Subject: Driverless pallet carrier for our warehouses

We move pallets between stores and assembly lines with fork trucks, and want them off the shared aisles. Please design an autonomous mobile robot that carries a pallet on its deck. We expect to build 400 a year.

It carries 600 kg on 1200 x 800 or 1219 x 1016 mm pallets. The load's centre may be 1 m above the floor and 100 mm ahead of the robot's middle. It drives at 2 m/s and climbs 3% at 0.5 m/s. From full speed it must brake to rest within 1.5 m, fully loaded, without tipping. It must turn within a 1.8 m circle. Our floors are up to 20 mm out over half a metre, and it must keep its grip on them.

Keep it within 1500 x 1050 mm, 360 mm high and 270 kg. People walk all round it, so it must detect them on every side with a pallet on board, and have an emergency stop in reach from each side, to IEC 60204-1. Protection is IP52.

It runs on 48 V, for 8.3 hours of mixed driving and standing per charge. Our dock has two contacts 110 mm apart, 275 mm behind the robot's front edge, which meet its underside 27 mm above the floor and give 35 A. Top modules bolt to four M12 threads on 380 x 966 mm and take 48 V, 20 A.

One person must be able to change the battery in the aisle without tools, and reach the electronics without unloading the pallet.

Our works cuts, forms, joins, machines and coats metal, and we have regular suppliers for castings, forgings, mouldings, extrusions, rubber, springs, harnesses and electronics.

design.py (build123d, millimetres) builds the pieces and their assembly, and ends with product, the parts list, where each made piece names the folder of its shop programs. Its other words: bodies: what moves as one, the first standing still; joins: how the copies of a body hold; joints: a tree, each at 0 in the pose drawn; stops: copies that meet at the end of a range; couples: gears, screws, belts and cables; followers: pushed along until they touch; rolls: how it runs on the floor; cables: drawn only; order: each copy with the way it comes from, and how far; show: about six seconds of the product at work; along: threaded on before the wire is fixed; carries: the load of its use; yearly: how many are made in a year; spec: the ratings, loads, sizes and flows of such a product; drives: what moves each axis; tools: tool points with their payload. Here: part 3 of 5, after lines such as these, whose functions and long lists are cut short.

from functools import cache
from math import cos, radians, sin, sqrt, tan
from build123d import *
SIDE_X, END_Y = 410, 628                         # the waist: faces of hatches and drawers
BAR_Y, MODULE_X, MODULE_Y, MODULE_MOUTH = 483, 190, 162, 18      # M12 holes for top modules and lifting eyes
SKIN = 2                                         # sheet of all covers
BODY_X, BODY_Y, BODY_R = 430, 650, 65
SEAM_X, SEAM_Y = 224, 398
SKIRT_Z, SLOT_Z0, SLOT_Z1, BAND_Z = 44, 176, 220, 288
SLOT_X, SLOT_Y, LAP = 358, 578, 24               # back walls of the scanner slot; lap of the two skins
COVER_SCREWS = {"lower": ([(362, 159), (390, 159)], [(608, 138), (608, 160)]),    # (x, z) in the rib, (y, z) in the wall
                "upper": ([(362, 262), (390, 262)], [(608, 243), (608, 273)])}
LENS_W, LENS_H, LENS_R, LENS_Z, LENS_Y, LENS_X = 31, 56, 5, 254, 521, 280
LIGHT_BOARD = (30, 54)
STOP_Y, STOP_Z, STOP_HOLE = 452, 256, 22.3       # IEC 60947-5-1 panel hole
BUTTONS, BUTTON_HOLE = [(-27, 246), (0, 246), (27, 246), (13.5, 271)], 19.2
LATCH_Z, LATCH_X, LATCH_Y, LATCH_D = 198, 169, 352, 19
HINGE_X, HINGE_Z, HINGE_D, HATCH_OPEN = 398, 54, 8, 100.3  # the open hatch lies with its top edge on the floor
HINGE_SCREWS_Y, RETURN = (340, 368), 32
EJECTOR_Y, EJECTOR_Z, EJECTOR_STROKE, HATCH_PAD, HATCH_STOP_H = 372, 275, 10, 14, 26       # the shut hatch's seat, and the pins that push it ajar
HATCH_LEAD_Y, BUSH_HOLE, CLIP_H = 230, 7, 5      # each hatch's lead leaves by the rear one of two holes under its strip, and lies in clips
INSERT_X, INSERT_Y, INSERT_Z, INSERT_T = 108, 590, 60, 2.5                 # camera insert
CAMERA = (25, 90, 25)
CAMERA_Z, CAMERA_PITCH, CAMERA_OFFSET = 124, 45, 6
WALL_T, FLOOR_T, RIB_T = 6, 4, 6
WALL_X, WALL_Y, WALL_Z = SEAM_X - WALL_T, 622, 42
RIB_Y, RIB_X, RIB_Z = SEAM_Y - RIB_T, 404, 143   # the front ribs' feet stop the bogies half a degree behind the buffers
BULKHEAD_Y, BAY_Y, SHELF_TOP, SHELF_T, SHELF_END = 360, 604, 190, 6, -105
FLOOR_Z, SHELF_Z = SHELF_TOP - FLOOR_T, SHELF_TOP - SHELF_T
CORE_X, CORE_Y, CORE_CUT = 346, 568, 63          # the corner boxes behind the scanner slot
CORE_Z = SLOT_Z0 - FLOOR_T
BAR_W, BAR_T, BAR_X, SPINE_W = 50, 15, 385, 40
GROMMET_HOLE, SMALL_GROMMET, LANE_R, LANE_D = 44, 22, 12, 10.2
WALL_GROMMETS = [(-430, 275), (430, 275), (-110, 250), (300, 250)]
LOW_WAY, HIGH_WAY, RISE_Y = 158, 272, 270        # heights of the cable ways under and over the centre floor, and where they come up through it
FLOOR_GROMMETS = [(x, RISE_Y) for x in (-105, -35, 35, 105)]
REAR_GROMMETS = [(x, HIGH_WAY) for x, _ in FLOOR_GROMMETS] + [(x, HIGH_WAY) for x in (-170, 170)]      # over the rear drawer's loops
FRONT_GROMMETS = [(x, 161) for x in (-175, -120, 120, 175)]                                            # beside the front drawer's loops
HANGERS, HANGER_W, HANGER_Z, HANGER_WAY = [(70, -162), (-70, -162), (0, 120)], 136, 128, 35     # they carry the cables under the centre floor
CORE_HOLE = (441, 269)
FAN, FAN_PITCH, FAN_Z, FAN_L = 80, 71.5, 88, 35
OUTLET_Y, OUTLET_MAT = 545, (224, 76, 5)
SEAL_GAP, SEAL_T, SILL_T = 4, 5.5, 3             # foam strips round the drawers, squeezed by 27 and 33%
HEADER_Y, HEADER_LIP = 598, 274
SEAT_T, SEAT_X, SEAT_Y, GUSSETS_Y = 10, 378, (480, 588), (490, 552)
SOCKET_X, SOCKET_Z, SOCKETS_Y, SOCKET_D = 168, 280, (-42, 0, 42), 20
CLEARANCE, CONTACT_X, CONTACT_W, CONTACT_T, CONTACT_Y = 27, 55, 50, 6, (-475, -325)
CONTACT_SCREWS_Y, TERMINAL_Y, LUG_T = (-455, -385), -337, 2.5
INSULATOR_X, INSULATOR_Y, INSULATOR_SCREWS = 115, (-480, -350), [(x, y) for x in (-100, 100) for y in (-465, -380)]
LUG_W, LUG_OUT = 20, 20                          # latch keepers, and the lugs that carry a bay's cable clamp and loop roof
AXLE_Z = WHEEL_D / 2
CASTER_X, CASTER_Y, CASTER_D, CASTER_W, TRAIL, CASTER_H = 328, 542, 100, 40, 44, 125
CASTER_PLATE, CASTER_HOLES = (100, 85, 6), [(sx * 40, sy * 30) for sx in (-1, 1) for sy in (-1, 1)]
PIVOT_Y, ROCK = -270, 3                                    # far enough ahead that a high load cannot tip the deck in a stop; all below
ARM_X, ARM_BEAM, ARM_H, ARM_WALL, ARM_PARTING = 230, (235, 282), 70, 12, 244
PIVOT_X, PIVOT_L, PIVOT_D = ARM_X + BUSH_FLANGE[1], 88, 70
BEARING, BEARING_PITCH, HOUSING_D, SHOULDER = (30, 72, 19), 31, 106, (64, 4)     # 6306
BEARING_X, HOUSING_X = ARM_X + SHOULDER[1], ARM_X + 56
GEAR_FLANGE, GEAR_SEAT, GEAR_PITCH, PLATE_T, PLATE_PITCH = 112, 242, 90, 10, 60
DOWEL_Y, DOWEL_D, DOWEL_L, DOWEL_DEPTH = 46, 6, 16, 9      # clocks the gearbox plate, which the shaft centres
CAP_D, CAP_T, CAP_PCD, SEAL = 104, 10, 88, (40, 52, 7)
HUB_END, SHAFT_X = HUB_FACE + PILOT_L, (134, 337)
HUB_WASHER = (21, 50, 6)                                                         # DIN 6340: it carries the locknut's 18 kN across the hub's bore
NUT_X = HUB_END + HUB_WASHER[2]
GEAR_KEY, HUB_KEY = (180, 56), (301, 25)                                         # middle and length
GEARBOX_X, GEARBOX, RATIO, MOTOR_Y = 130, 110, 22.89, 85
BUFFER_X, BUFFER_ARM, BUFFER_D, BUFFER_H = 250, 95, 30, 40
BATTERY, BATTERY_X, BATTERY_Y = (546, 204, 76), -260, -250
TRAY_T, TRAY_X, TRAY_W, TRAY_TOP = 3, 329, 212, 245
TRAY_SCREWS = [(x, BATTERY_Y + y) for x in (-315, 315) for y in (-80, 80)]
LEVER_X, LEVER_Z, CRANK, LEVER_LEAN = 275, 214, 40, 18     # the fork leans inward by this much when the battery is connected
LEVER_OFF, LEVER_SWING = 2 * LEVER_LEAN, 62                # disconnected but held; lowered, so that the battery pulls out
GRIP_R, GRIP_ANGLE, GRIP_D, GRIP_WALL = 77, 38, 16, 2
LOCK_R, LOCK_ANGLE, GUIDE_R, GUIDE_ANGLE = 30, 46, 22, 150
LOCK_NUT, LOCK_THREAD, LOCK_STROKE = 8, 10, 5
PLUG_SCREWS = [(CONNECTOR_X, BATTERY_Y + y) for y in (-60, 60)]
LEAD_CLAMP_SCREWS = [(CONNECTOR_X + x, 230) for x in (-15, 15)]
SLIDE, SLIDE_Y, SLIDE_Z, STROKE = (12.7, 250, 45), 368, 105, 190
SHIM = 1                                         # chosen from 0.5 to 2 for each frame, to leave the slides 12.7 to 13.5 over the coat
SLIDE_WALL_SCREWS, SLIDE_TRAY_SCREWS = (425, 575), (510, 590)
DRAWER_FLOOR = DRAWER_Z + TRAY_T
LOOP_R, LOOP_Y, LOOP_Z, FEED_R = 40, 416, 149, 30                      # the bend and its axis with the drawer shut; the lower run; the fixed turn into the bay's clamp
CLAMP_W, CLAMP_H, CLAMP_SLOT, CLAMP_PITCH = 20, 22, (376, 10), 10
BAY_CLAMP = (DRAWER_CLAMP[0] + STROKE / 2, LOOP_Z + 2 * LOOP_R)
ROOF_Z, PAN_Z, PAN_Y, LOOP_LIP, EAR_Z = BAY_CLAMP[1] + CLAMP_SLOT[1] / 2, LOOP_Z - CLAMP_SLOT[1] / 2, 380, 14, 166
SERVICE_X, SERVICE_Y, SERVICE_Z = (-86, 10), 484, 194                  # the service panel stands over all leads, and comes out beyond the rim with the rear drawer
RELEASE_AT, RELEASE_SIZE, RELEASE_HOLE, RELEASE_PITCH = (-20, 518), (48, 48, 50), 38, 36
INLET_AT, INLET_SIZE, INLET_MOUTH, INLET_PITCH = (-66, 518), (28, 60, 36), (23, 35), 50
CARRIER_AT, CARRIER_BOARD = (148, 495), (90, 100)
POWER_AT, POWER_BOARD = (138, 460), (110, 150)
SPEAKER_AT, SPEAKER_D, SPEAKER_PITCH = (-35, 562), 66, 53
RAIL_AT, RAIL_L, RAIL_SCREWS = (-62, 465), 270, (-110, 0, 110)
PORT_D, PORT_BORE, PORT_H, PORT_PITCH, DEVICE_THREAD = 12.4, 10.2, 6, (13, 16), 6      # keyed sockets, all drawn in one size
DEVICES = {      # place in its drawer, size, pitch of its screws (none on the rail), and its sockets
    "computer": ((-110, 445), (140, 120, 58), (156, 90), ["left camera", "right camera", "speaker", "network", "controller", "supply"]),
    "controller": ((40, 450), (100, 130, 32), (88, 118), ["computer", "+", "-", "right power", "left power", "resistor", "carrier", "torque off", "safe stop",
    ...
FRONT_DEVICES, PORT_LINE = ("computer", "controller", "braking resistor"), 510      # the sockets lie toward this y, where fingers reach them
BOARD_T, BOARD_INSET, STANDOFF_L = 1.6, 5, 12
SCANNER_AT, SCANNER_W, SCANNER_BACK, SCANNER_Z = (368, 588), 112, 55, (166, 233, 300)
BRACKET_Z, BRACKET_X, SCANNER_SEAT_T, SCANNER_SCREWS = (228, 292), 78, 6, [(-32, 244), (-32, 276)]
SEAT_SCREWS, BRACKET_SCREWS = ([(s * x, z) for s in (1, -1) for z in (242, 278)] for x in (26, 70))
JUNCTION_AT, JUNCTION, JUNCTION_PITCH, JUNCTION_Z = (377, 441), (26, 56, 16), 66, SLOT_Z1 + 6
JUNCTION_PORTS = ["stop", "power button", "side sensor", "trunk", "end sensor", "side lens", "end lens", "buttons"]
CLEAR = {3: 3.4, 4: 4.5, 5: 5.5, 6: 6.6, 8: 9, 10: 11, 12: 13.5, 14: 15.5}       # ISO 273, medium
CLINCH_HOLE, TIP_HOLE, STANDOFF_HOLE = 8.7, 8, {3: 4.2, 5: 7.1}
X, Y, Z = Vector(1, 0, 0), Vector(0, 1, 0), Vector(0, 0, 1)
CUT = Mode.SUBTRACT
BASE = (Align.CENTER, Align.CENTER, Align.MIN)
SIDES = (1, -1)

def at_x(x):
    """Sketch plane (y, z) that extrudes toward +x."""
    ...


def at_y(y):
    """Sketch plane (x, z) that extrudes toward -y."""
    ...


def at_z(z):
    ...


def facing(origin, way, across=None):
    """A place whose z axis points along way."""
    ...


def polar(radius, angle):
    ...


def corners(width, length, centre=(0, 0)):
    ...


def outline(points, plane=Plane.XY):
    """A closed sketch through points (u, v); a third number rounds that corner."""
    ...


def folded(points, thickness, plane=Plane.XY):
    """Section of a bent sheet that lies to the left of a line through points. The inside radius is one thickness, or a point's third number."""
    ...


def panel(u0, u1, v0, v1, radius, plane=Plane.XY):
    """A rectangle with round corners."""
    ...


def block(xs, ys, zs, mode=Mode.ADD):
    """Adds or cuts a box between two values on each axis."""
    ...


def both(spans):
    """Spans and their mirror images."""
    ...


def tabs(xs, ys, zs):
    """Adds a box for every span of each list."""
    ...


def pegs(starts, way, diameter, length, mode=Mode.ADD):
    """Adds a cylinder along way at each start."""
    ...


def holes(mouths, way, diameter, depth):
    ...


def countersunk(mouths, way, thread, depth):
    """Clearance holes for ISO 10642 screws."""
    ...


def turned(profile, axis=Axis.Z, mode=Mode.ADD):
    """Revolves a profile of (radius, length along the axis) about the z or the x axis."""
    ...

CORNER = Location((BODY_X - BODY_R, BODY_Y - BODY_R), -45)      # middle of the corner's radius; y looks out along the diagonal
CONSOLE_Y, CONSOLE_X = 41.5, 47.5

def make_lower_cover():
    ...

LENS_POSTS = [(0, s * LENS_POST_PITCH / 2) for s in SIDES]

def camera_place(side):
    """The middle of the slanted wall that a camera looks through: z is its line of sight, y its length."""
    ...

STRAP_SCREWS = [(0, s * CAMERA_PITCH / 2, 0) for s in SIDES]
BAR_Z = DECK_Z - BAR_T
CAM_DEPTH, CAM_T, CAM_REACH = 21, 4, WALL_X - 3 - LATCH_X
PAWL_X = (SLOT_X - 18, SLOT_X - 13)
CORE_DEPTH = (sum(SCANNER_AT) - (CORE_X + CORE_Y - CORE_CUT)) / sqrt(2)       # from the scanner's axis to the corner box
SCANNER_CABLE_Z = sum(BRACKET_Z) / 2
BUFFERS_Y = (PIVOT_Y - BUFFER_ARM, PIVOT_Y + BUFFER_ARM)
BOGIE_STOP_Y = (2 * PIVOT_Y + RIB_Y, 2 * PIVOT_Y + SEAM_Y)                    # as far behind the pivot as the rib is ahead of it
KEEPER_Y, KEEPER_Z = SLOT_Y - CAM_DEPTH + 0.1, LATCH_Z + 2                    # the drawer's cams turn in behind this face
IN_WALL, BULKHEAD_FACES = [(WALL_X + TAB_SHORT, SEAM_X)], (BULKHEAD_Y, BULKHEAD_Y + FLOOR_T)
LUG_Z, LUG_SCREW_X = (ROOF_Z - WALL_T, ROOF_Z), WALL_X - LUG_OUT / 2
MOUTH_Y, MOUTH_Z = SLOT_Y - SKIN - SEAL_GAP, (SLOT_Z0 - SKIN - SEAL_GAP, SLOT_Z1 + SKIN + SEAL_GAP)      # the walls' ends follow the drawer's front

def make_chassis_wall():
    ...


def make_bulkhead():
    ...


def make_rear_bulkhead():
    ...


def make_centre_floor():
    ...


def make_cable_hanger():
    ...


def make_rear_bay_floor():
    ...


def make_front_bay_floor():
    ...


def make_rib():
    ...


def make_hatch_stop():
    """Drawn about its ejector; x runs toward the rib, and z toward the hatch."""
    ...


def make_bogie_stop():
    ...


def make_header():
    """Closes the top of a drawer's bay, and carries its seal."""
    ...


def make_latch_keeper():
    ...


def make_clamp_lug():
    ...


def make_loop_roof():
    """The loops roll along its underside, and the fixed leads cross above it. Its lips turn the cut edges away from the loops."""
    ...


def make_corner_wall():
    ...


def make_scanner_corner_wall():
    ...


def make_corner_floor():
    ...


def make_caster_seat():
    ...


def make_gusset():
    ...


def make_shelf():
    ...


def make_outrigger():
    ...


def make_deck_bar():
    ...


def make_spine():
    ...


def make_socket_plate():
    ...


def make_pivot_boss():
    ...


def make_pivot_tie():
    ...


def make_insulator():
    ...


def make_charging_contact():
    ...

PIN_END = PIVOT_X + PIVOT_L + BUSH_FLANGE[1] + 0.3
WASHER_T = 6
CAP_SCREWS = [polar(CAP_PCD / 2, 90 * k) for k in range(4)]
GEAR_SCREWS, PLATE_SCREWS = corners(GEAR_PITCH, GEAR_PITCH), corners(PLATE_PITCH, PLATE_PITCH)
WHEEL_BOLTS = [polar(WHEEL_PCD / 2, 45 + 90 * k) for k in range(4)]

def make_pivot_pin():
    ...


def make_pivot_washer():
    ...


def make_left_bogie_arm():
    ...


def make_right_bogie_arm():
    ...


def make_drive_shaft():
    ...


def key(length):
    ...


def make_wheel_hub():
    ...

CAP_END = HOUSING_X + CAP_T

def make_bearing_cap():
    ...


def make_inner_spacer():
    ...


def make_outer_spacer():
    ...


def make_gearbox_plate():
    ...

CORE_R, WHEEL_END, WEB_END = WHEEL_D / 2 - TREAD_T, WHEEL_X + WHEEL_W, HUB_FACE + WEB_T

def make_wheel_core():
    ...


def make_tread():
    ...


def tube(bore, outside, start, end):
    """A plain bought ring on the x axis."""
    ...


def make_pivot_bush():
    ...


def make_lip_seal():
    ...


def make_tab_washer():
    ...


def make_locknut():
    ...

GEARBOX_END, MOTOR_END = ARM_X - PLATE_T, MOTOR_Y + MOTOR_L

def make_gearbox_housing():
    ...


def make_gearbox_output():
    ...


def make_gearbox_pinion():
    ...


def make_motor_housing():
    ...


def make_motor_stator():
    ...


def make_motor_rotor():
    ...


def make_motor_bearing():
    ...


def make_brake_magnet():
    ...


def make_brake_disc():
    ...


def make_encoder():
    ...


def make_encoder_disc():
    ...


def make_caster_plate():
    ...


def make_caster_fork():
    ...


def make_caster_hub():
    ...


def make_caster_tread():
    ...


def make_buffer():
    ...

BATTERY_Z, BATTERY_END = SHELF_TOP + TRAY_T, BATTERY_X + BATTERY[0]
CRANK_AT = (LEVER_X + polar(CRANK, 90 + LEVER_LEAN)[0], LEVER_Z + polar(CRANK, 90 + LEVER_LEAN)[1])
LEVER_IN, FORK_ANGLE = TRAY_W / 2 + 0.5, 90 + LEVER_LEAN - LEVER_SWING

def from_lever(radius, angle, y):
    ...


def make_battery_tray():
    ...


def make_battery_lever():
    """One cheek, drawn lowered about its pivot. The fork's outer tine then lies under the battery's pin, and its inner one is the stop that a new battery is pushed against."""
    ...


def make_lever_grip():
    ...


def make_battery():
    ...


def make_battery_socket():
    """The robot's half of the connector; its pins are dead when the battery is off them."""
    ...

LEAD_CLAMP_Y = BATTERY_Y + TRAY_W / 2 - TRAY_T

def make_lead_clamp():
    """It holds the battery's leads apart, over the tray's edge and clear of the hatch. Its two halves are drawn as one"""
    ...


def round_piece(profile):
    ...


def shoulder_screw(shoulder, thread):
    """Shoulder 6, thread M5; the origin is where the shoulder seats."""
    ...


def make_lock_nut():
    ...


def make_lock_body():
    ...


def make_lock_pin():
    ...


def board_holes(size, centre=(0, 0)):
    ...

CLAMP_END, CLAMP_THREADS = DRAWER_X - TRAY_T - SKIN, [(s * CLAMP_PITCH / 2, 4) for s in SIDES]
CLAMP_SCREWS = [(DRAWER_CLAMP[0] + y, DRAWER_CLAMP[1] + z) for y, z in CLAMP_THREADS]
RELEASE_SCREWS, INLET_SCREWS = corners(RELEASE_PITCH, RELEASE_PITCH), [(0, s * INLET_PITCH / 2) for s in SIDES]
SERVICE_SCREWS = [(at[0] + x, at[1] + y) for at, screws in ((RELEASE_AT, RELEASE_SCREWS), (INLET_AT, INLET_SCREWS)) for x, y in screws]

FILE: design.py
def make_loop_pan():
    """The loops' lower run lies on it, clear of the devices. Its lip is turned down, and its cheeks lie between the tray's ears and the clamp."""
    side, lip = CLAMP_END + SKIN, CLAMP_SLOT[0] / 2 + 2
    with BuildPart() as pan:
        section = [(-side, EAR_Z), (-side, PAN_Z - SKIN), (side, PAN_Z - SKIN), (side, EAR_Z)]
        extrude(folded(section, SKIN, at_y(LOOP_Y + CLAMP_W + 2)), LOOP_Y + CLAMP_W - PAN_Y - 6)
        block((-side, side), (LOOP_Y, END_Y), (0, PAN_Z + SKIN + 1), CUT)
        extrude(folded([(LOOP_Y, PAN_Z), (PAN_Y, PAN_Z), (PAN_Y, PAN_Z - LOOP_LIP)], SKIN, at_x(0)), lip, both=True)
        holes([(-side, *p) for p in CLAMP_SCREWS], X, CLEAR[4], 2 * side)
    return pan.part


def make_service_panel():
    """A shelf behind the rear drawer's front, for the brake release switch and the cable charger's socket."""
    wall, top, (width, length) = SLOT_Y - SKIN, SERVICE_Z + TRAY_T, INLET_MOUTH
    with BuildPart() as shelf:
        extrude(folded([(wall, SLOT_Z0 + SKIN), (wall, top), (SERVICE_Y, top)], TRAY_T, at_x(SERVICE_X[0])), SERVICE_X[1] - SERVICE_X[0])
        with BuildSketch(at_z(SERVICE_Z)):
            with Locations(RELEASE_AT):
                Circle(RELEASE_HOLE / 2)
            with Locations(INLET_AT):
                RectangleRounded(width + 1, length + 1, 2)
        extrude(amount=TRAY_T, mode=CUT)
        holes([(*p, SERVICE_Z) for p in SERVICE_SCREWS], Z, CLEAR[4], TRAY_T)
    return shelf.part


def circuit_board(size, mounting, hole=3.2):
    with BuildPart() as board:
        with BuildSketch():
            Rectangle(*size)
            with Locations(*mounting):
                Circle(hole / 2, mode=CUT)
        extrude(amount=BOARD_T)
    return board.part


def make_power_board():
    return circuit_board(POWER_BOARD, board_holes(POWER_BOARD))


def make_carrier_board():
    return circuit_board(CARRIER_BOARD, board_holes(CARRIER_BOARD))


def make_light_board():
    return circuit_board(LIGHT_BOARD, LENS_POSTS)


def port_grid(leads, size, way=-1, pitch=PORT_PITCH):
    """Where each lead plugs in on top of a device: in rows, from its end toward way."""
    width, length, height = size
    count = min(int(width / pitch[0]), len(leads))
    return {lead: Vector((k % count - (count - 1) / 2) * pitch[0], way * (length / 2 - 9 - k // count * pitch[1]), height) for k, lead in enumerate(leads)}


def ports(name):
    (_, y), size, _, leads = DEVICES[name]
    return port_grid(leads, size, 1 if y < PORT_LINE else -1)


def keyed_sockets(spots, plane=Plane.XY):
    with BuildSketch(plane.offset(spots[0].Z)) as collars:
        with Locations(*[(spot.X, spot.Y) for spot in spots]):
            Circle(PORT_D / 2)
            Circle(PORT_BORE / 2, mode=CUT)
            Rectangle(2, PORT_D / 2 + 0.1, align=(Align.CENTER, Align.MIN), mode=CUT)
    extrude(collars.sketch, PORT_H)


def flanged_box(name, fins=0):
    """A bought device with four M3 threads in its base."""
    _, (width, length, height), pitch, _ = DEVICES[name]
    with BuildPart() as device:
        with BuildSketch():
            RectangleRounded(max(width, pitch[0] + 12), max(length, pitch[1] + 12), 3)
        extrude(amount=DEVICE_THREAD + 2)
        with BuildSketch():
            RectangleRounded(width, length, 3)
        extrude(amount=height)
        if fins:
            with BuildSketch(at_z(height)):
                with Locations((0, -length / 2)):
                    with GridLocations(10, 0, fins, 1):
                        Rectangle(6, length - 40, align=(Align.CENTER, Align.MIN))
            extrude(amount=-8, mode=CUT)
        keyed_sockets(list(ports(name).values()))
        holes([(*p, 0) for p in corners(*pitch)], Z, 3, DEVICE_THREAD)
    return device.part


def make_speaker():
    with BuildPart() as speaker:
        with BuildSketch():
            RectangleRounded(SPEAKER_D, SPEAKER_D, 6)
            with Locations(*corners(SPEAKER_PITCH, SPEAKER_PITCH)):
                Circle(1.5, mode=CUT)
        extrude(amount=DEVICE_THREAD)
        turned([(0, 6), (30, 6), (18, 16), (18, 28), (0, 28)])
        turned([(0, 0), (27, 0), (8, 12), (0, 10)], mode=CUT)
    return speaker.part


def make_rail():
    """Top-hat rail 35 x 7.5 to EN 60715."""
    half = [(13.5, 0), (13.5, 6.5), (17.5, 6.5), (17.5, 7.5), (12.5, 7.5), (12.5, 1)]
    with BuildPart() as rail:
        extrude(outline(half + [(-y, z) for y, z in half[::-1]], at_x(0)), RAIL_L / 2, both=True)
        holes([(x, 0, 0) for x in RAIL_SCREWS], Z, CLEAR[3], 1)
    return rail.part


def rail_module(name):
    """A bought module with its clip round the 35 mm rail."""
    width, length, height = DEVICES[name][1]
    half = [(17.5, 7.5), (17.5, 3), (length / 2, 3), (length / 2, height, 2)]
    with BuildPart() as module:
        extrude(outline(half + [(-y, *rest) for y, *rest in half[::-1]], at_x(0)), width / 2, both=True)
        keyed_sockets(list(ports(name).values()))
    return module.part


# The two units under the service panel are drawn about its underside. Their sockets face the drawer's clamp: x, z, and how far they stand ahead of the axis.
RELEASE_PORTS = {lead: Vector(x, z, RELEASE_SIZE[1] / 2) for lead, (x, z) in zip(("battery", "left brake", "PLC", "right brake"), corners(20, 20, (0, -31)))}
INLET_PORT = Vector(0, -28, INLET_SIZE[1] / 2)


def panel_unit(size, screws, sockets):
    """A bought unit that hangs under a panel by M4 threads."""
    with BuildPart() as unit:
        with BuildSketch():
            RectangleRounded(*size[:2], 3)
        extrude(amount=-size[2])
        keyed_sockets(sockets, at_y(0))
        holes([(*p, 0) for p in screws], -Z, 4, 10)
    return unit.part


def make_release_switch():
    with BuildPart() as switch:
        add(panel_unit(RELEASE_SIZE, RELEASE_SCREWS, list(RELEASE_PORTS.values())))
        holes([(0, 0, 0)], -Z, 8.1, 8)
        holes([(0, 0, -8)], -Z, 14.2, 3.1)
    return switch.part


def make_release_knob():
    with BuildPart() as knob:
        turned([(0, -11), (7, -11), (7, -8.05), (4, -8.05), (4, 0.05), (13, 0.05), (13, 6, 2), (0, 6)])
        extrude(panel(-4, 4, -13, 18, 3, at_z(5)), 15)
    return knob.part


def make_charge_socket():
    top = TRAY_T + 3
    with BuildPart() as socket:
        add(panel_unit(INLET_SIZE, INLET_SCREWS, [INLET_PORT]))
        with BuildSketch():
            RectangleRounded(*INLET_MOUTH, 2)
        extrude(amount=top)
        extrude(outline([(-9, -15), (9, -15), (9, 9), (4, 15), (-9, 15)], at_z(top)), -6, mode=CUT)
        holes([(0, s * 6.5, top - 6) for s in SIDES], -Z, 4.5, 14)
    return socket.part


def cable_clamp(half):
    """A bought bar whose foam-lined jaws grip a level row of leads; the origin is in the middle of its jaws."""
    Box(2 * half, CLAMP_W, CLAMP_H)
    with BuildSketch(at_y(0)) as jaws:
        SlotOverall(*CLAMP_SLOT)
    extrude(jaws.sketch, CLAMP_W / 2, both=True, mode=CUT)


def make_bay_clamp():
    seat = ROOF_Z - BAY_CLAMP[1]
    with BuildPart() as clamp:
        cable_clamp(WALL_X - LUG_OUT - 1)
        block((2 - WALL_X, WALL_X - 2), (-CLAMP_W / 2, CLAMP_W / 2), (seat, CLAMP_H / 2))
        holes([(s * LUG_SCREW_X, 0, seat) for s in SIDES], Z, CLEAR[5], CLAMP_H)
    return clamp.part


def make_drawer_clamp():
    with BuildPart() as clamp:
        cable_clamp(CLAMP_END)
        for s in SIDES:
            holes([(s * CLAMP_END, *p) for p in CLAMP_THREADS], -s * X, 4, 9)
    return clamp.part


def cable_clip(width):
    """A self-adhesive clip; what it holds runs along x, 4 thick and so wide."""
    with BuildPart() as clip:
        Box(20, 10, 1.5, align=BASE)
        block((-3, 3), (-2, 2), (0, CLIP_H - 2.5))
        with BuildSketch(Plane.YZ):
            with Locations((0, CLIP_H)):
                RectangleRounded(width + 2.4, 6.4, 3)
                RectangleRounded(width, 4, 1.9, mode=CUT)
        extrude(amount=3, both=True)
    return clip.part


def make_lead_bush():
    """Pushed into the hatch's skin from inside, it grips the lead and keeps it off the cut edge."""
    seat = BUSH_HOLE / 2
    return round_piece([(2, 0), (seat - 0.3, 0), (seat + 0.2, 0.6), (seat + 0.2, SKIN), (5.5, SKIN), (5.5, SKIN + 1.5), (3, SKIN + 4), (2, SKIN + 4)])


HATCH_PLUG = (12, 44, 8)                                                        # diameter, length, and height of its axis


def make_hatch_plug():
    """A mated plug and socket in a holder, drawn as one"""
    diameter, length, height = HATCH_PLUG
    with BuildPart() as plug:
        Box(24, 20, 2.5, align=BASE)
        pegs([(-length / 2, 0, height)], X, diameter - 3, length)
        pegs([(-length / 4, 0, height)], X, diameter, length / 2)
    return plug.part

def make_side_seal():
    line = [(WALL_Y, BAND_Z - SKIN), (WALL_Y, MOUTH_Z[1], 2), (MOUTH_Y, MOUTH_Z[1], 6 - SEAL_T), (MOUTH_Y, MOUTH_Z[0], 6 - SEAL_T), (WALL_Y, MOUTH_Z[0], 2), (WALL_Y, SKIRT_Z + 4)]
    with BuildPart() as seal:
        extrude(folded(line, SEAL_T, at_x(0)), WALL_T / 2, both=True)
    return seal.part


def make_sill_seal():
    """On the bay's floor and along its walls, under the return of the drawer's front."""
    with BuildPart() as seal:
        block((-WALL_X, WALL_X), (END_Y - RETURN, BAY_Y), (WALL_Z, WALL_Z + SILL_T))
        tabs(both([(WALL_X - 5, WALL_X)]), [(BAY_Y, WALL_Y)], [(WALL_Z, WALL_Z + SILL_T)])
    return seal.part


def make_slide_shim():
    first, last = (y - SLIDE_Y for y in SLIDE_WALL_SCREWS)
    with BuildPart() as shim:
        extrude(panel(first - 20, last + 20, -18, 18, 3, at_x(0)), SHIM)
        holes([(0, y, 0) for y in (first, last)], X, CLEAR[4], SHIM)
    return shim.part


def make_slide_track():
    thickness, length, height = SLIDE
    with BuildPart() as track:
        block((-thickness + 1, 0), (0, length), (-height / 2, height / 2))
        block((-thickness, -5), (0, length), (-14.1, 14.1), CUT)
        block((-9.6, -5), (0, length), (-18.1, 18.1), CUT)
        holes([(0, y - SLIDE_Y, 0) for y in SLIDE_WALL_SCREWS], -X, 4, 5)
    return track.part


def make_slide_runner():
    thickness, length, _ = SLIDE
    with BuildPart() as runner:
        block((-thickness, -5.1), (0, length), (-14, 14))
        block((-9.5, -5.1), (0, length), (-18, 18))
        holes([(-thickness, y - SLIDE_Y, 0) for y in SLIDE_TRAY_SCREWS], X, 4, thickness)
    return runner.part


def make_fan():
    """It draws through a filter mat behind a clip-on guard, and blows into the bay."""
    with BuildPart() as fan:
        with BuildSketch():
            RectangleRounded(FAN, FAN, 4)
            Circle(FAN / 2 - 3, mode=CUT)
        extrude(amount=FAN_L)
        with BuildSketch(at_z(4)):
            Circle(16)
            with PolarLocations(FAN / 4, 7):
                Rectangle(FAN / 2 - 4, 3)
        extrude(amount=16)
        with BuildSketch(at_z(FAN_L - 2)):
            Circle(FAN / 2 - 2)
            for radius in (36, 28, 20, 12):
                Circle(radius, mode=CUT)
                Circle(radius - 5)
            with PolarLocations(0, 2, 45, 180):
                Rectangle(FAN - 4, 3)
        extrude(amount=2)
        holes([(*p, 0) for p in corners(FAN_PITCH, FAN_PITCH)], Z, 4, 10)
        pegs([(0, 0, FAN_L - 10)], Z, FAN - 4, 8)                               # the mat
    return fan.part


def grommet(wall, hole=GROMMET_HOLE):
    bore, seat, lip = hole / 2 - 3, hole / 2, hole / 2 + round(hole / 22)
    return round_piece([(bore, -2), (lip, -2), (lip, 0), (seat, 0), (seat, wall), (lip, wall), (lip, wall + 2), (bore, wall + 2)])


LANES = [polar(LANE_R, 60 * k) for k in range(6)] + [(0, 0)]


def sealing_grommet(wall):
    """Seven leads pass it, each in a lip that closes on it; unused ways stay shut. The lips are left out"""
    with BuildPart() as gland:
        add(grommet(wall))
        with BuildSketch(at_z(wall / 2 - 1)):
            Circle(GROMMET_HOLE / 2 - 2)
            with Locations(*LANES):
                Circle(LANE_D / 2, mode=CUT)
        extrude(amount=2)
    return gland.part


def make_socket():
    with BuildPart() as socket:
        turned([(0, -24), (SOCKET_D / 2, -24), (SOCKET_D / 2, 0), (14, 0), (14, 4), (11.5, 4), (11.5, 22), (9, 22), (9, 10), (0, 10)])
    return socket.part


def make_cable_lug():
    with BuildPart() as lug:
        block((-6, 6), (-6, 14), (0, LUG_T))
        pegs([(0, 12, 4)], Y, 8, 14)
        holes([(0, 0, 0)], Z, CLEAR[5], LUG_T)
    return lug.part


# ======================================================================= Sensors, buttons and latches
BRACKET_BACK = SCANNER_SEAT_T - CORE_DEPTH


def make_scanner_seat():
    with BuildPart() as seat:
        extrude(panel(-BRACKET_X, BRACKET_X, *BRACKET_Z, 4, at_y(BRACKET_BACK)), SCANNER_SEAT_T)
        countersunk([(x, BRACKET_BACK, z) for x, z in SEAT_SCREWS], -Y, 4, SCANNER_SEAT_T)
        holes([(x, BRACKET_BACK, z) for x, z in BRACKET_SCREWS], -Y, 5, SCANNER_SEAT_T)
        holes([(0, BRACKET_BACK, SCANNER_CABLE_Z)], -Y, SMALL_GROMMET, SCANNER_SEAT_T)
    return seat.part


def make_scanner_bracket():
    """One of the two angles beside a scanner. With the shield off, its slots set the scan plane by 1.5 degrees each way: roll in the foot, pitch in the leg."""
    half = SCANNER_W / 2
    with BuildPart() as bracket:
        extrude(folded([(half, -20), (half, BRACKET_BACK), (BRACKET_X, BRACKET_BACK)], TRAY_T, at_z(BRACKET_Z[0])), BRACKET_Z[1] - BRACKET_Z[0])
        with BuildSketch(at_y(BRACKET_BACK + TRAY_T)):
            with Locations(*BRACKET_SCREWS[:2]):
                SlotCenterToCenter(4, 6, rotation=90)
        extrude(amount=TRAY_T, mode=CUT)
        with BuildSketch(at_x(half)):
            with Locations(*SCANNER_SCREWS):
                SlotCenterToCenter(2, CLEAR[5])
        extrude(amount=TRAY_T, mode=CUT)
    return bracket.part


def make_scanner_housing():
    half = SCANNER_W / 2
    with BuildPart() as housing:
        extrude(outline([(-half, -SCANNER_BACK, 8), (half, -SCANNER_BACK, 8), (half, half, half - 1), (-half, half, half - 1)], at_z(SCANNER_Z[1])), BAND_Z - 1 - SCANNER_Z[1])
        extrude(panel(-34, 34, -46, 14, 12, at_z(BAND_Z - 1)), SCANNER_Z[2] - BAND_Z + 1)       # system plug
        for s in SIDES:
            holes([(s * half, *p) for p in SCANNER_SCREWS], -s * X, 5, 10)
    return housing.part


def make_scanner_hood():
    low, high = SCANNER_Z[:2]
    return round_piece([(0, low), (52, low, 3), (52, SLOT_Z0 + 5), (50, SLOT_Z0 + 7), (40, SLOT_Z1 - 4), (40, high), (0, high)])


def make_camera():
    width, length, depth = CAMERA
    with BuildPart() as camera:
        with BuildSketch():
            SlotOverall(length, width, rotation=90)
        extrude(amount=-depth)
        holes([(0, y, 0) for y in (-29, -12, 10, 29)], -Z, 9, 0.6)
        holes([(0, y - CAMERA_OFFSET, -depth) for _, y, _ in STRAP_SCREWS], Z, 3, 5)
    return camera.part


def slab(width, length, height):
    with BuildPart() as piece:
        Box(width, length, height, align=BASE)
    return piece.part


JUNCTION_SOCKETS = port_grid(JUNCTION_PORTS, JUNCTION, pitch=(PORT_PITCH[0], PORT_PITCH[0]))


def make_junction_box():
    width, length, height = JUNCTION
    with BuildPart() as box:
        Box(width, length, height, align=BASE)
        Box(12, JUNCTION_PITCH + 10, 3, align=BASE)
        holes([(0, s * JUNCTION_PITCH / 2, 0) for s in SIDES], Z, CLEAR[3], 3)
        keyed_sockets(list(JUNCTION_SOCKETS.values()))
    return box.part


def make_stop_body():
    return round_piece([(0, -40), (11, -40), (11, 0), (14.5, 0), (14.5, 7, 1), (6.05, 7), (6.05, -2), (8.1, -2), (8.1, -9), (0, -9)])


def make_stop_knob():
    return round_piece([(0, -5), (8, -5), (8, -2), (6, -2), (6, 11), (15, 11), (15, 21, 4), (0, 23)])


def make_stop_plate():
    with BuildPart() as plate:
        extrude(outline([(-21, -21, 4), (21, -21, 18), (21, 31, 2), (-21, 31, 2)], at_z(-0.5)), 1)
        Hole(STOP_HOLE / 2)
    return plate.part


def make_button():
    return round_piece([(0, -28), (9.5, -28), (9.5, 0), (11, 0), (11, 1), (9.5, 2.5), (8, 2.5), (8, 2), (0, 2)])


def panel_nut(thread):
    with BuildPart() as nut:
        with BuildSketch():
            RegularPolygon(thread / 2 + 2, 6, major_radius=False)
            Circle(thread / 2, mode=CUT)
        extrude(amount=4)
    return nut.part


def make_latch_housing():
    return round_piece([(6.05, 1 - CAM_DEPTH), (LATCH_D / 2, 1 - CAM_DEPTH), (LATCH_D / 2, 0), (13, 0), (13, 3, 1.5), (9.1, 3), (9.1, 0.5), (6.05, 0.5)])


def make_latch_spindle():
    with BuildPart() as spindle:
        turned([(0, -CAM_DEPTH), (8, -CAM_DEPTH), (8, 0.9 - CAM_DEPTH), (6, 0.9 - CAM_DEPTH), (6, 0.5), (9, 0.5), (9, 3.5, 1), (0, 3.5)])
        block((-4, 4), (-4, 4), (0.2 - CAM_DEPTH - CAM_T, -CAM_DEPTH))
        block((-1, 1), (-9, 9), (1.5, 3.5), CUT)
        holes([(0, 0, -CAM_DEPTH - CAM_T)], Z, 5, 14)
    return spindle.part


def make_latch_cam():
    with BuildPart() as cam:
        extrude(panel(-8, CAM_REACH, -8, 8, 4, at_z(-CAM_DEPTH - CAM_T)), CAM_T)
        for s in SIDES:                                                         # ramps that draw the drawer onto its seals
            extrude(outline([(s * 8, -CAM_DEPTH - 2), (s * 8, -CAM_DEPTH), (s * 2, -CAM_DEPTH)], at_x(16)), CAM_REACH, mode=CUT)
        block((-4.05, 4.05), (-4.05, 4.05), (-CAM_DEPTH - CAM_T, -CAM_DEPTH), CUT)
    return cam.part


PAWL_DEPTH, PAWL_REACH, PAWL_STROKE = (PAWL_X[0] - SLOT_X, PAWL_X[1] - SLOT_X), SEAM_Y - 1 - LATCH_Y, 8


def make_latch_button():  # its middle is pushed in and draws the pawl back; drawn as one part
    return round_piece([(0, -10), (LATCH_D / 2, -10), (LATCH_D / 2, 0), (13, 0), (13, 3, 1.5), (10, 3), (10, 2), (9.5, 2), (9.5, 3.5, 1), (0, 3.5)])


def make_latch_case():
    with BuildPart() as case:
        block((-16, 34), (-13, 13), (-23, -SKIN))
        holes([(0, 0, -SKIN)], -Z, LATCH_D, 9)
        block((-PAWL_STROKE, 34), (-7.1, 7.1), (PAWL_DEPTH[0] - 0.1, PAWL_DEPTH[1] + 0.1), CUT)
        block((-PAWL_STROKE, 6), (-10, 10), (PAWL_DEPTH[0] - 0.1, PAWL_DEPTH[1] + 0.1), CUT)
    return case.part


def make_latch_pawl():
    inner, outer = PAWL_DEPTH
    with BuildPart() as pawl:
        extrude(outline([(0, inner), (PAWL_REACH - 7, inner), (PAWL_REACH, outer - 0.5), (PAWL_REACH, outer), (0, outer)], at_y(7)), 14)
        block((0, 6), (-9.8, 9.8), PAWL_DEPTH)
    return pawl.part


HATCH_GAP = SIDE_X - SKIN - RIB_X


def make_ejector_body():
    inside = -4 - EJECTOR_STROKE - 3
    return round_piece([(0, -43), (6, -43), (6, 0), (2.8, 0), (2.8, -3), (4.1, -3), (4.1, inside), (0, inside)])


def make_ejector_pin():
    collar = -3 - EJECTOR_STROKE
    return round_piece([(0, collar - 3), (4, collar - 3), (4, collar), (2.75, collar), (2.75, HATCH_GAP, 2), (0, HATCH_GAP)])


def make_hinge():
    """A hinge block with a sprung pin, drawn about the pin; y runs toward the cover that it turns in."""
    middle, drop = sum(HINGE_SCREWS_Y) / 2, SKIRT_Z + SKIN - HINGE_Z
    with BuildPart() as hinge:  # the pin can be drawn back to take the hatch off; drawn as one part
        block((-8, 8), (middle - 24, middle + 26), (drop, 8))
        pegs([(0, middle, 0)], Y, HINGE_D + 4, SEAM_Y - 0.8 - middle)           # the collar takes up the hatch's end float
        pegs([(0, middle, 0)], Y, HINGE_D, SEAM_Y + 12 - middle)
        holes([(0, y, drop) for y in HINGE_SCREWS_Y], Z, 4, 8)
    return hinge.part


# ======================================================================= Standard fasteners: the origin is under the head, or on top of a countersunk one, the shank points to -z
def hex_socket(top, flats, depth):
    with BuildSketch(at_z(top)) as socket:
        RegularPolygon(flats / 2, 6, major_radius=False)
    extrude(socket.sketch, -depth, mode=CUT)


def shank(d, length):
    return [(0, -length), (0.4 * d, -length), (d / 2, 0.1 * d - length)]


def button_screw(d, length):
    head, height, flats = {3: (5.7, 1.65, 2), 4: (7.6, 2.2, 2.5), 5: (9.5, 2.75, 3), 6: (10.5, 3.3, 4)}[d]
    with BuildPart() as screw:
        turned(shank(d, length) + [(d / 2, 0), (head / 2, 0), (head / 2, 0.15 * height), (0.45 * head, 0.4 * height), (0.22 * head, height), (0, height)])
        hex_socket(height, flats, 0.6 * height)
    return screw.part


def cap_screw(d, length):
    head, flats = {5: (8.5, 4), 8: (13, 6)}[d]
    with BuildPart() as screw:
        turned(shank(d, length) + [(d / 2, 0), (head / 2, 0), (head / 2, 0.9 * d), (head / 2 - 0.1 * d, d), (0, d)])
        hex_socket(d, flats, 0.55 * d)
    return screw.part


def flat_screw(d, length):
    with BuildPart() as screw:
        turned(shank(d, length) + [(d / 2, -0.62 * d), (1.12 * d, 0), (0, 0)])
        hex_socket(0, 0.625 * d, 0.44 * d)
    return screw.part


def hex_bolt(d, length):
    flats, height = {10: (17, 6.4), 14: (22, 8.8)}[d]          # DIN 933
    with BuildPart() as bolt:
        turned(shank(d, length) + [(d / 2, 0), (0, 0)])
        with BuildSketch():
            RegularPolygon(flats / 2, 6, major_radius=False)
        extrude(amount=height)
    return bolt.part


def make_module_plug():
    """A rubber plug that seals a hole of the deck while no top module is fitted."""
    bore = CLEAR[12] / 2
    return round_piece([(0, 0), (bore - 1, 0), (bore + 0.2, 1.5), (bore + 0.2, 6), (bore, 6.5), (3, 6.5), (3, 4), (0, 4)])


def make_dowel():
    edge = 0.1 * DOWEL_D
    return round_piece([(0, 0), (DOWEL_D / 2 - edge, 0), (DOWEL_D / 2, edge), (DOWEL_D / 2, DOWEL_L - edge), (DOWEL_D / 2 - edge, DOWEL_L), (0, DOWEL_L)])


def make_hatch_pad():
    return round_piece([(0, -HATCH_GAP), (4.2, -HATCH_GAP), (5, -HATCH_GAP + 0.8), (5, 0), (0, 0)])


def tapping_screw(length):
    return round_piece([(0, -length), (0.3, -length), (1.45, 2.3 - length), (1.45, 0), (2.75, 0), (2.75, 1.4), (1.8, 2.4), (0, 2.4)])


def sleeve(bore, outside, length):
    return round_piece([(bore / 2, 0), (outside / 2, 0), (outside / 2, length), (bore / 2, length)])


def make_clinch_nut():
    return round_piece([(3, -0.9), (CLINCH_HOLE / 2, -0.9), (CLINCH_HOLE / 2, 0), (5.5, 0), (5.5, 4), (3, 4)])


# ======================================================================= Places
TURN = Rot(0, 0, 180)
ENDS = [Location(), TURN]                                  # rear then front, or left then right
QUARTERS = [(1, 1), (-1, -1), (-1, 1), (1, -1)]            # rear left, front right, rear right, front left


def flipped(z0, z1):
    """Turns a piece that lies between two heights over onto the robot's right side."""
    return Pos(0, 0, z0 + z1) * Rot(0, 180, 0)


def upright(origin, way):
    return facing(origin, way, Z.cross(way) if not way.Z else X)


def row(points, way):
    return [upright(point, way) for point in points]


def within(frames, places):
    return [frame * place for frame in frames for place in places]


def in_corners(*spots):
    """The places (point, way) of the rear left corner, mirrored into all four."""
    return [upright((sx * x, sy * y, z), Vector(sx * way.X, sy * way.Y, way.Z)) for sx, sy in QUARTERS for (x, y, z), way in spots]


def placed(piece, places):
    return [place * piece for place in places]


AXLES = [Pos(0, 0, AXLE_Z), Pos(0, 0, AXLE_Z) * Rot(0, 180, 0)]
PIVOTS = [Pos(0, PIVOT_Y, 0) * axle for axle in AXLES]
CASTERS = [Pos(sx * CASTER_X, sy * CASTER_Y, 0) for sx, sy in QUARTERS]
SCANNERS = [end * Location((-SCANNER_AT[0], SCANNER_AT[1]), 45) for end in ENDS]
LENSES = in_corners(((BODY_X - SKIN, LENS_Y, LENS_Z), X), ((LENS_X, BODY_Y - SKIN, LENS_Z), Y))
STOPS = in_corners(((BODY_X + 1, STOP_Y, STOP_Z), X))
SLIDES = within(ENDS, [Pos(WALL_X - SHIM, SLIDE_Y, SLIDE_Z), Pos(SHIM - WALL_X, SLIDE_Y, SLIDE_Z) * Rot(0, 180, 0)])
CAM_LATCHES = within(ENDS, [facing((s * LATCH_X, SLOT_Y, LATCH_Z), Y, s * X) for s in SIDES])
PUSH_LATCHES = within(ENDS, [facing((SLOT_X, s * LATCH_Y, LATCH_Z), X, s * Y) for s in SIDES])
HINGES = within(ENDS, [Pos(HINGE_X, 0, HINGE_Z) * end for end in ENDS])
EJECTORS = within(ENDS, [facing((RIB_X, s * EJECTOR_Y, EJECTOR_Z), X, s * Y) for s in SIDES])
CAMERAS = [TURN * camera_place(side) * Pos(0, 0, -INSERT_T) for side in SIDES]
LEVER = Pos(LEVER_X, BATTERY_Y, LEVER_Z) * Rot(0, -LEVER_SWING, 0)
LOCK = upright(from_lever(LOCK_R, LOCK_ANGLE, LEVER_IN + TRAY_T + LOCK_NUT), Y)
SOCKETS = [Pos(s * SOCKET_X, y, SOCKET_Z) for s in SIDES for y in SOCKETS_Y]
BUTTON_PLACES = within([CORNER], row([(x, CONSOLE_Y, z) for x, z in BUTTONS], Y))
COVER_SPOTS = {level: [((x, SEAM_Y, z), Y) for x, z in in_rib] + [((SEAM_X, y, z), X) for y, z in in_wall] for level, (in_rib, in_wall) in COVER_SCREWS.items()}
OVER = Rot(180, 0, 0)
RELEASE_PLACE, INLET_PLACE = Pos(*RELEASE_AT, SERVICE_Z), Pos(*INLET_AT, SERVICE_Z)
# A hatch's lead: clips (point, way out of the face, way of the lead) on the hatch's face and on its return, by the hinge's axis; then on the corner cover and on the rib.
HATCH_CLIPS = [((SIDE_X - SKIN, HATCH_LEAD_Y, 120), -X, Z), ((HINGE_X, HATCH_LEAD_Y + 30, SKIRT_Z + SKIN), Z, Y), ((HINGE_X, SEAM_Y, 112), -Y, Z), ((250, RIB_Y, 205), -Y, Z)]
HATCH_PLUG_AT = (305, RIB_Y, 158)
SHIELD_CLIP_Z, SHIELD_CLIPS_AT = SLOT_Z1 + SKIN + 5.5, 15                       # the leads of a scanner's shield pass under the scanner, in clips before and behind the corner
SHIELD_CLIPS = [facing((SKIN - BODY_X, BODY_Y - BODY_R - SHIELD_CLIPS_AT, SHIELD_CLIP_Z), X, Y), facing((BODY_R + SHIELD_CLIPS_AT - BODY_X, BODY_Y - SKIN, SHIELD_CLIP_Z), -Y, X)]


def on_both_sides(*spots):
    """The places (point, z axis, x axis) of the left side, and their mirror images."""
    return [facing(*[Vector(s * v.X, v.Y, v.Z) for v in map(Vector, spot)]) for s in SIDES for spot in spots]


def on_floor(points, z):
    return [Pos(*point, z) for point in points]


def in_drawer(name):
    return ENDS[name in FRONT_DEVICES] * Pos(*DEVICES[name][0], DRAWER_FLOOR)


if __name__ == "__main__":
    m4x8, m4x10, m5x10, m6x12 = button_screw(4, 8), button_screw(4, 10), button_screw(5, 10), button_screw(6, 12)
    assembly = Compound(children=[
        # Chassis
        *placed(make_chassis_wall(), [Location(), Pos(-WALL_X - SEAM_X, 0, 0)]),  # Chassis wall
        TURN * make_bulkhead(),  # Bulkhead-1
        Location() * make_rear_bulkhead(),  # Rear bulkhead-1
        Location() * make_centre_floor(),  # Centre floor-1
        *placed(make_cable_hanger(), on_floor(HANGERS, 0)),  # Cable hanger
        Location() * make_rear_bay_floor(),  # Rear bay floor-1
        TURN * make_front_bay_floor(),  # Front bay floor-1
        *placed(make_rib(), ENDS + within(ENDS[::-1], [Pos(0, -RIB_Y - SEAM_Y, 0)])),  # Rib
        *placed(make_corner_wall(), ENDS),  # Corner wall
        *placed(make_scanner_corner_wall(), ENDS),  # Scanner corner wall
        *placed(make_corner_floor(), ENDS + within(ENDS, [flipped(CORE_Z, SLOT_Z0)])),  # Corner floor
        *placed(make_caster_seat(), [Location(), flipped(CASTER_H, CASTER_H + SEAT_T)]),  # Caster seat
        *placed(make_gusset(), [Pos(0, y, 0) * end for end in ENDS for y in GUSSETS_Y]),  # Gusset
        *placed(make_shelf(), [Location(), flipped(SHELF_Z, SHELF_TOP)]),  # Shelf
        *placed(make_outrigger(), ENDS),  # Outrigger
        *placed(make_bogie_stop(), [Pos(0, sum(BOGIE_STOP_Y) / 2, 0) * end for end in ENDS]),  # Bogie stop
        *placed(make_hatch_stop(), EJECTORS),  # Hatch stop
        *placed(make_header(), ENDS),  # Header
        *placed(make_latch_keeper(), within(ENDS, [Pos(0, KEEPER_Y + WALL_T / 2, KEEPER_Z) * end * Rot(90, 0, 0) * Pos(0, 0, -WALL_T / 2) for end in ENDS])),  # Latch keeper
        *placed(make_clamp_lug(), within(ENDS, [Location(), flipped(*LUG_Z)])),  # Clamp lug
        *placed(make_loop_roof(), ENDS),  # Loop roof
        *placed(make_deck_bar(), [Pos(0, s * BAR_Y, BAR_Z + BAR_T / 2) for s in SIDES]),  # Deck bar
        Pos(0, 0, BAR_Z + BAR_T / 2) * make_spine(),  # Spine-1
        *placed(make_socket_plate(), ENDS),  # Socket plate
        *placed(make_pivot_boss(), PIVOTS),  # Pivot boss
        PIVOTS[0] * make_pivot_tie(),  # Pivot tie-1
        *placed(make_pivot_pin(), PIVOTS),  # Pivot pin
        *placed(make_buffer(), [Pos(s * BUFFER_X, y, SHELF_Z) for s in SIDES for y in BUFFERS_Y]),  # Buffer
        *placed(m6x12, row([(s * BUFFER_X, y, SHELF_Z - 6) for s in SIDES for y in BUFFERS_Y], -Z)),  # Buffer screw
        *placed(sealing_grommet(WALL_T), row([(x, *p) for x in (WALL_X, -SEAM_X) for p in WALL_GROMMETS], X)),  # Wall grommet
        *placed(sealing_grommet(FLOOR_T), [end * upright((x, BULKHEAD_Y, z), Y) for end, ways in zip(ENDS, (REAR_GROMMETS, FRONT_GROMMETS)) for x, z in ways]),  # Bulkhead grommet
        *placed(sealing_grommet(FLOOR_T), on_floor(FLOOR_GROMMETS, FLOOR_Z)),  # Floor grommet
        *placed(grommet(FLOOR_T), row([(x + s * HANGER_WAY, y, LOW_WAY) for x, y in HANGERS for s in SIDES], Y)),  # Hanger grommet
        *placed(make_fan(), within(ENDS, row([(0, BULKHEAD_Y, FAN_Z)], -Y))),  # Fan
        *placed(m4x10, within(ENDS, row([(x, BULKHEAD_FACES[1], z) for x, z in corners(FAN_PITCH, FAN_PITCH, (0, FAN_Z))], Y))),  # Fan screw
        *placed(slab(*OUTLET_MAT), within(ENDS, [Pos(0, OUTLET_Y, WALL_Z - FLOOR_T) * OVER])),  # Outlet filter
        *placed(make_side_seal(), within(ENDS, [Pos(s * (WALL_X + WALL_T / 2), 0, 0) for s in SIDES])),  # Side seal
        *placed(slab(2 * WALL_X, 10, SEAL_T), within(ENDS, row([(0, WALL_Y, HEADER_LIP + 5)], Y))),  # Top seal
        *placed(make_sill_seal(), ENDS),  # Sill seal
        *placed(make_bay_clamp(), within(ENDS, [Pos(0, *BAY_CLAMP)])),  # Bay clamp
        *placed(cap_screw(5, 12), within(ENDS, on_floor([(s * LUG_SCREW_X, BAY_CLAMP[0]) for s in SIDES], BAY_CLAMP[1] + CLAMP_H / 2))),  # Bay clamp screw
        *placed(make_hatch_pad(), within(EJECTORS, [Pos(HATCH_PAD, 0, 0) * OVER])),  # Hatch pad
        *placed(make_ejector_body(), EJECTORS),  # Ejector body
        *placed(make_ejector_pin(), EJECTORS),  # Ejector pin
        *placed(make_socket(), SOCKETS),  # Module socket
        *placed(panel_nut(SOCKET_D), within(SOCKETS, [Pos(0, 0, -TRAY_T) * OVER])),  # Socket nut
        Location() * make_insulator(),  # Insulator-1
        *placed(make_charging_contact(), [Pos(s * CONTACT_X, 0, 0) for s in SIDES]),  # Charging contact
        *placed(m5x10, on_floor([(s * CONTACT_X, y) for s in SIDES for y in CONTACT_SCREWS_Y], WALL_Z - FLOOR_T)),  # Contact screw
        *placed(m4x10, row([(*p, CLEARANCE + CONTACT_T) for p in INSULATOR_SCREWS], -Z)),  # Insulator screw
        *placed(make_cable_lug(), on_floor([(s * CONTACT_X, TERMINAL_Y) for s in SIDES], CLEARANCE + CONTACT_T)),  # Cable lug
        *placed(button_screw(5, 8), on_floor([(s * CONTACT_X, TERMINAL_Y) for s in SIDES], CLEARANCE + CONTACT_T + LUG_T)),  # Terminal screw
        # Bogies, drives and casters
        Location() * make_left_bogie_arm(),  # Left bogie arm-1
        Location() * make_right_bogie_arm(),  # Right bogie arm-1
        *placed(make_pivot_bush(), within(PIVOTS, [Pos(PIVOT_X, 0, 0), Pos(PIVOT_X + PIVOT_L, 0, 0) * TURN])),  # Pivot bush
        *placed(make_pivot_washer(), PIVOTS),  # Pivot washer
        *placed(hex_bolt(14, 30), within(PIVOTS, row([(PIN_END + WASHER_T, 0, 0)], X))),  # Pivot screw
        *placed(tube(BEARING[0], SEAL[0] + 1, 0, BEARING[2]), within(AXLES, [Pos(BEARING_X + k * BEARING_PITCH, 0, 0) for k in (0, 1)])),  # Bearing inner ring
        *placed(tube(SEAL[0] + 1.1, BEARING[1], 0, BEARING[2]), within(AXLES, [Pos(BEARING_X + k * BEARING_PITCH, 0, 0) for k in (0, 1)])),  # Bearing outer ring
        *placed(make_inner_spacer(), AXLES),  # Inner spacer
        *placed(make_outer_spacer(), AXLES),  # Outer spacer
        *placed(make_bearing_cap(), AXLES),  # Bearing cap
        *placed(flat_screw(6, 20), within(AXLES, row([(CAP_END, *p) for p in CAP_SCREWS], X))),  # Cap screw
        *placed(make_lip_seal(), within(AXLES, [Pos(CAP_END - SEAL[2], 0, 0)])),  # Lip seal
        *placed(make_drive_shaft(), AXLES),  # Drive shaft
        *placed(key(GEAR_KEY[1]), within(AXLES, [Pos(GEAR_KEY[0], 0, 0)])),  # Gearbox key
        *placed(key(HUB_KEY[1]), within(AXLES, [Pos(HUB_KEY[0], 0, 0)])),  # Hub key
        *placed(make_wheel_hub(), AXLES),  # Wheel hub
        *placed(tube(*HUB_WASHER[:2], HUB_END, NUT_X), AXLES),  # Hub washer
        *placed(make_tab_washer(), within(AXLES, [Pos(NUT_X, 0, 0)])),  # Tab washer
        *placed(make_locknut(), within(AXLES, [Pos(NUT_X + 1, 0, 0)])),  # Locknut
        *placed(make_wheel_core(), AXLES),  # Wheel core
        *placed(make_tread(), AXLES),  # Tread
        *placed(sleeve(10.5, 20, 2), within(AXLES, row([(WEB_END, *p) for p in WHEEL_BOLTS], X))),  # Wheel washer
        *placed(hex_bolt(10, 25), within(AXLES, row([(WEB_END + 2, *p) for p in WHEEL_BOLTS], X))),  # Wheel bolt
        *placed(make_gearbox_plate(), AXLES),  # Gearbox plate
        *placed(make_dowel(), within(AXLES, row([(ARM_X - DOWEL_L / 2, DOWEL_Y, 0)], X))),  # Gearbox dowel
        *placed(flat_screw(6, 20), within(AXLES, row([(ARM_X, *p) for p in PLATE_SCREWS], X))),  # Plate screw
        *placed(cap_screw(8, 20), within(AXLES, row([(GEAR_SEAT, *p) for p in GEAR_SCREWS], X))),  # Gearbox screw
        *placed(make_gearbox_housing(), AXLES),  # Gearbox housing
        *placed(make_gearbox_output(), AXLES),  # Gearbox output
        *placed(make_gearbox_pinion(), AXLES),  # Gearbox pinion
        *placed(make_motor_housing(), AXLES),  # Motor housing
        *placed(make_motor_stator(), AXLES),  # Motor stator
        *placed(make_motor_rotor(), AXLES),  # Motor rotor
        *placed(make_motor_bearing(), within(AXLES, [Pos(0, MOTOR_Y + 5, 0), Pos(0, MOTOR_END - 16, 0)])),  # Motor bearing
        *placed(make_brake_magnet(), AXLES),  # Brake magnet

        *placed(make_brake_disc(), AXLES),  # Brake disc
        *placed(make_encoder(), AXLES),  # Encoder
        *placed(make_encoder_disc(), AXLES),  # Encoder disc
        *placed(make_caster_plate(), CASTERS),  # Caster plate
        *placed(make_caster_fork(), CASTERS),  # Caster fork
        *placed(make_caster_hub(), within(CASTERS, [Pos(0, TRAIL, CASTER_D / 2)])),  # Caster hub
        *placed(make_caster_tread(), within(CASTERS, [Pos(0, TRAIL, CASTER_D / 2)])),  # Caster tread
        *placed(cap_screw(8, 16), within(CASTERS, row([(*p, CASTER_H - CASTER_PLATE[2]) for p in CASTER_HOLES], -Z))),  # Caster screw
        # Battery
        Location() * make_battery_tray(),  # Battery tray-1
        *placed(flat_screw(4, 10), on_floor(TRAY_SCREWS, BATTERY_Z)),  # Tray screw
        Location() * make_battery_socket(),  # Battery socket-1
        *placed(button_screw(5, 16), on_floor(PLUG_SCREWS, BATTERY_Z + 7)),  # Socket screw
        Location() * make_lead_clamp(),  # Lead clamp-1
        *placed(m5x10, row([(x, LEAD_CLAMP_Y + TRAY_T, z) for x, z in LEAD_CLAMP_SCREWS], Y)),  # Lead clamp screw
        Location() * make_battery(),  # Battery-1
        *placed(make_battery_lever(), [LEVER * Pos(0, s * (LEVER_IN + TRAY_T / 2), 0) for s in SIDES]),  # Battery lever
        Pos(from_lever(GRIP_R, GRIP_ANGLE, 0)) * make_lever_grip(),  # Lever grip-1
        *placed(sleeve(5, STANDOFF_HOLE[5], 8), [upright(from_lever(0, 0, s * (TRAY_W / 2 - TRAY_T)), s * Y) for s in SIDES]),  # Lever pivot
        *placed(shoulder_screw(8, 8), [upright((CRANK_AT[0], BATTERY_Y + s * BATTERY[1] / 2, CRANK_AT[1]), s * Y) for s in SIDES]),  # Battery pin
        upright(from_lever(GUIDE_R, GUIDE_ANGLE, TRAY_W / 2 - TRAY_T), Y) * sleeve(5, STANDOFF_HOLE[5], 8),  # Lever stop-1
        LOCK * make_lock_nut(),  # Lock nut-1
        LOCK * make_lock_body(),  # Lock body-1
        LOCK * make_lock_pin(),  # Lock pin-1
        # Scanners and corner covers
        *placed(make_scanner_seat(), SCANNERS),  # Scanner seat
        *placed(flat_screw(4, 10), within(SCANNERS, row([(x, BRACKET_BACK, z) for x, z in SEAT_SCREWS], Y))),  # Seat screw
        *placed(make_scanner_bracket(), within(SCANNERS, [Location(), flipped(*BRACKET_Z)])),  # Scanner bracket
        *placed(button_screw(5, 8), within(SCANNERS, row([(x, BRACKET_BACK + TRAY_T, z) for x, z in BRACKET_SCREWS], Y))),  # Bracket screw
        *placed(grommet(SCANNER_SEAT_T + FLOOR_T, SMALL_GROMMET), within(SCANNERS, row([(0, BRACKET_BACK, SCANNER_CABLE_Z)], -Y))),  # Scanner grommet
        *placed(grommet(FLOOR_T, SMALL_GROMMET), in_corners(((CORE_X, *CORE_HOLE), -X))),  # Corner grommet
        *placed(make_scanner_housing(), SCANNERS),  # Scanner housing
        *placed(make_scanner_hood(), SCANNERS),  # Scanner hood
        *placed(m5x10, within(SCANNERS, [upright((s * (SCANNER_W / 2 + TRAY_T), *p), s * X) for s in SIDES for p in SCANNER_SCREWS])),  # Scanner screw
        *placed(make_lower_cover(), ENDS),  # Lower cover
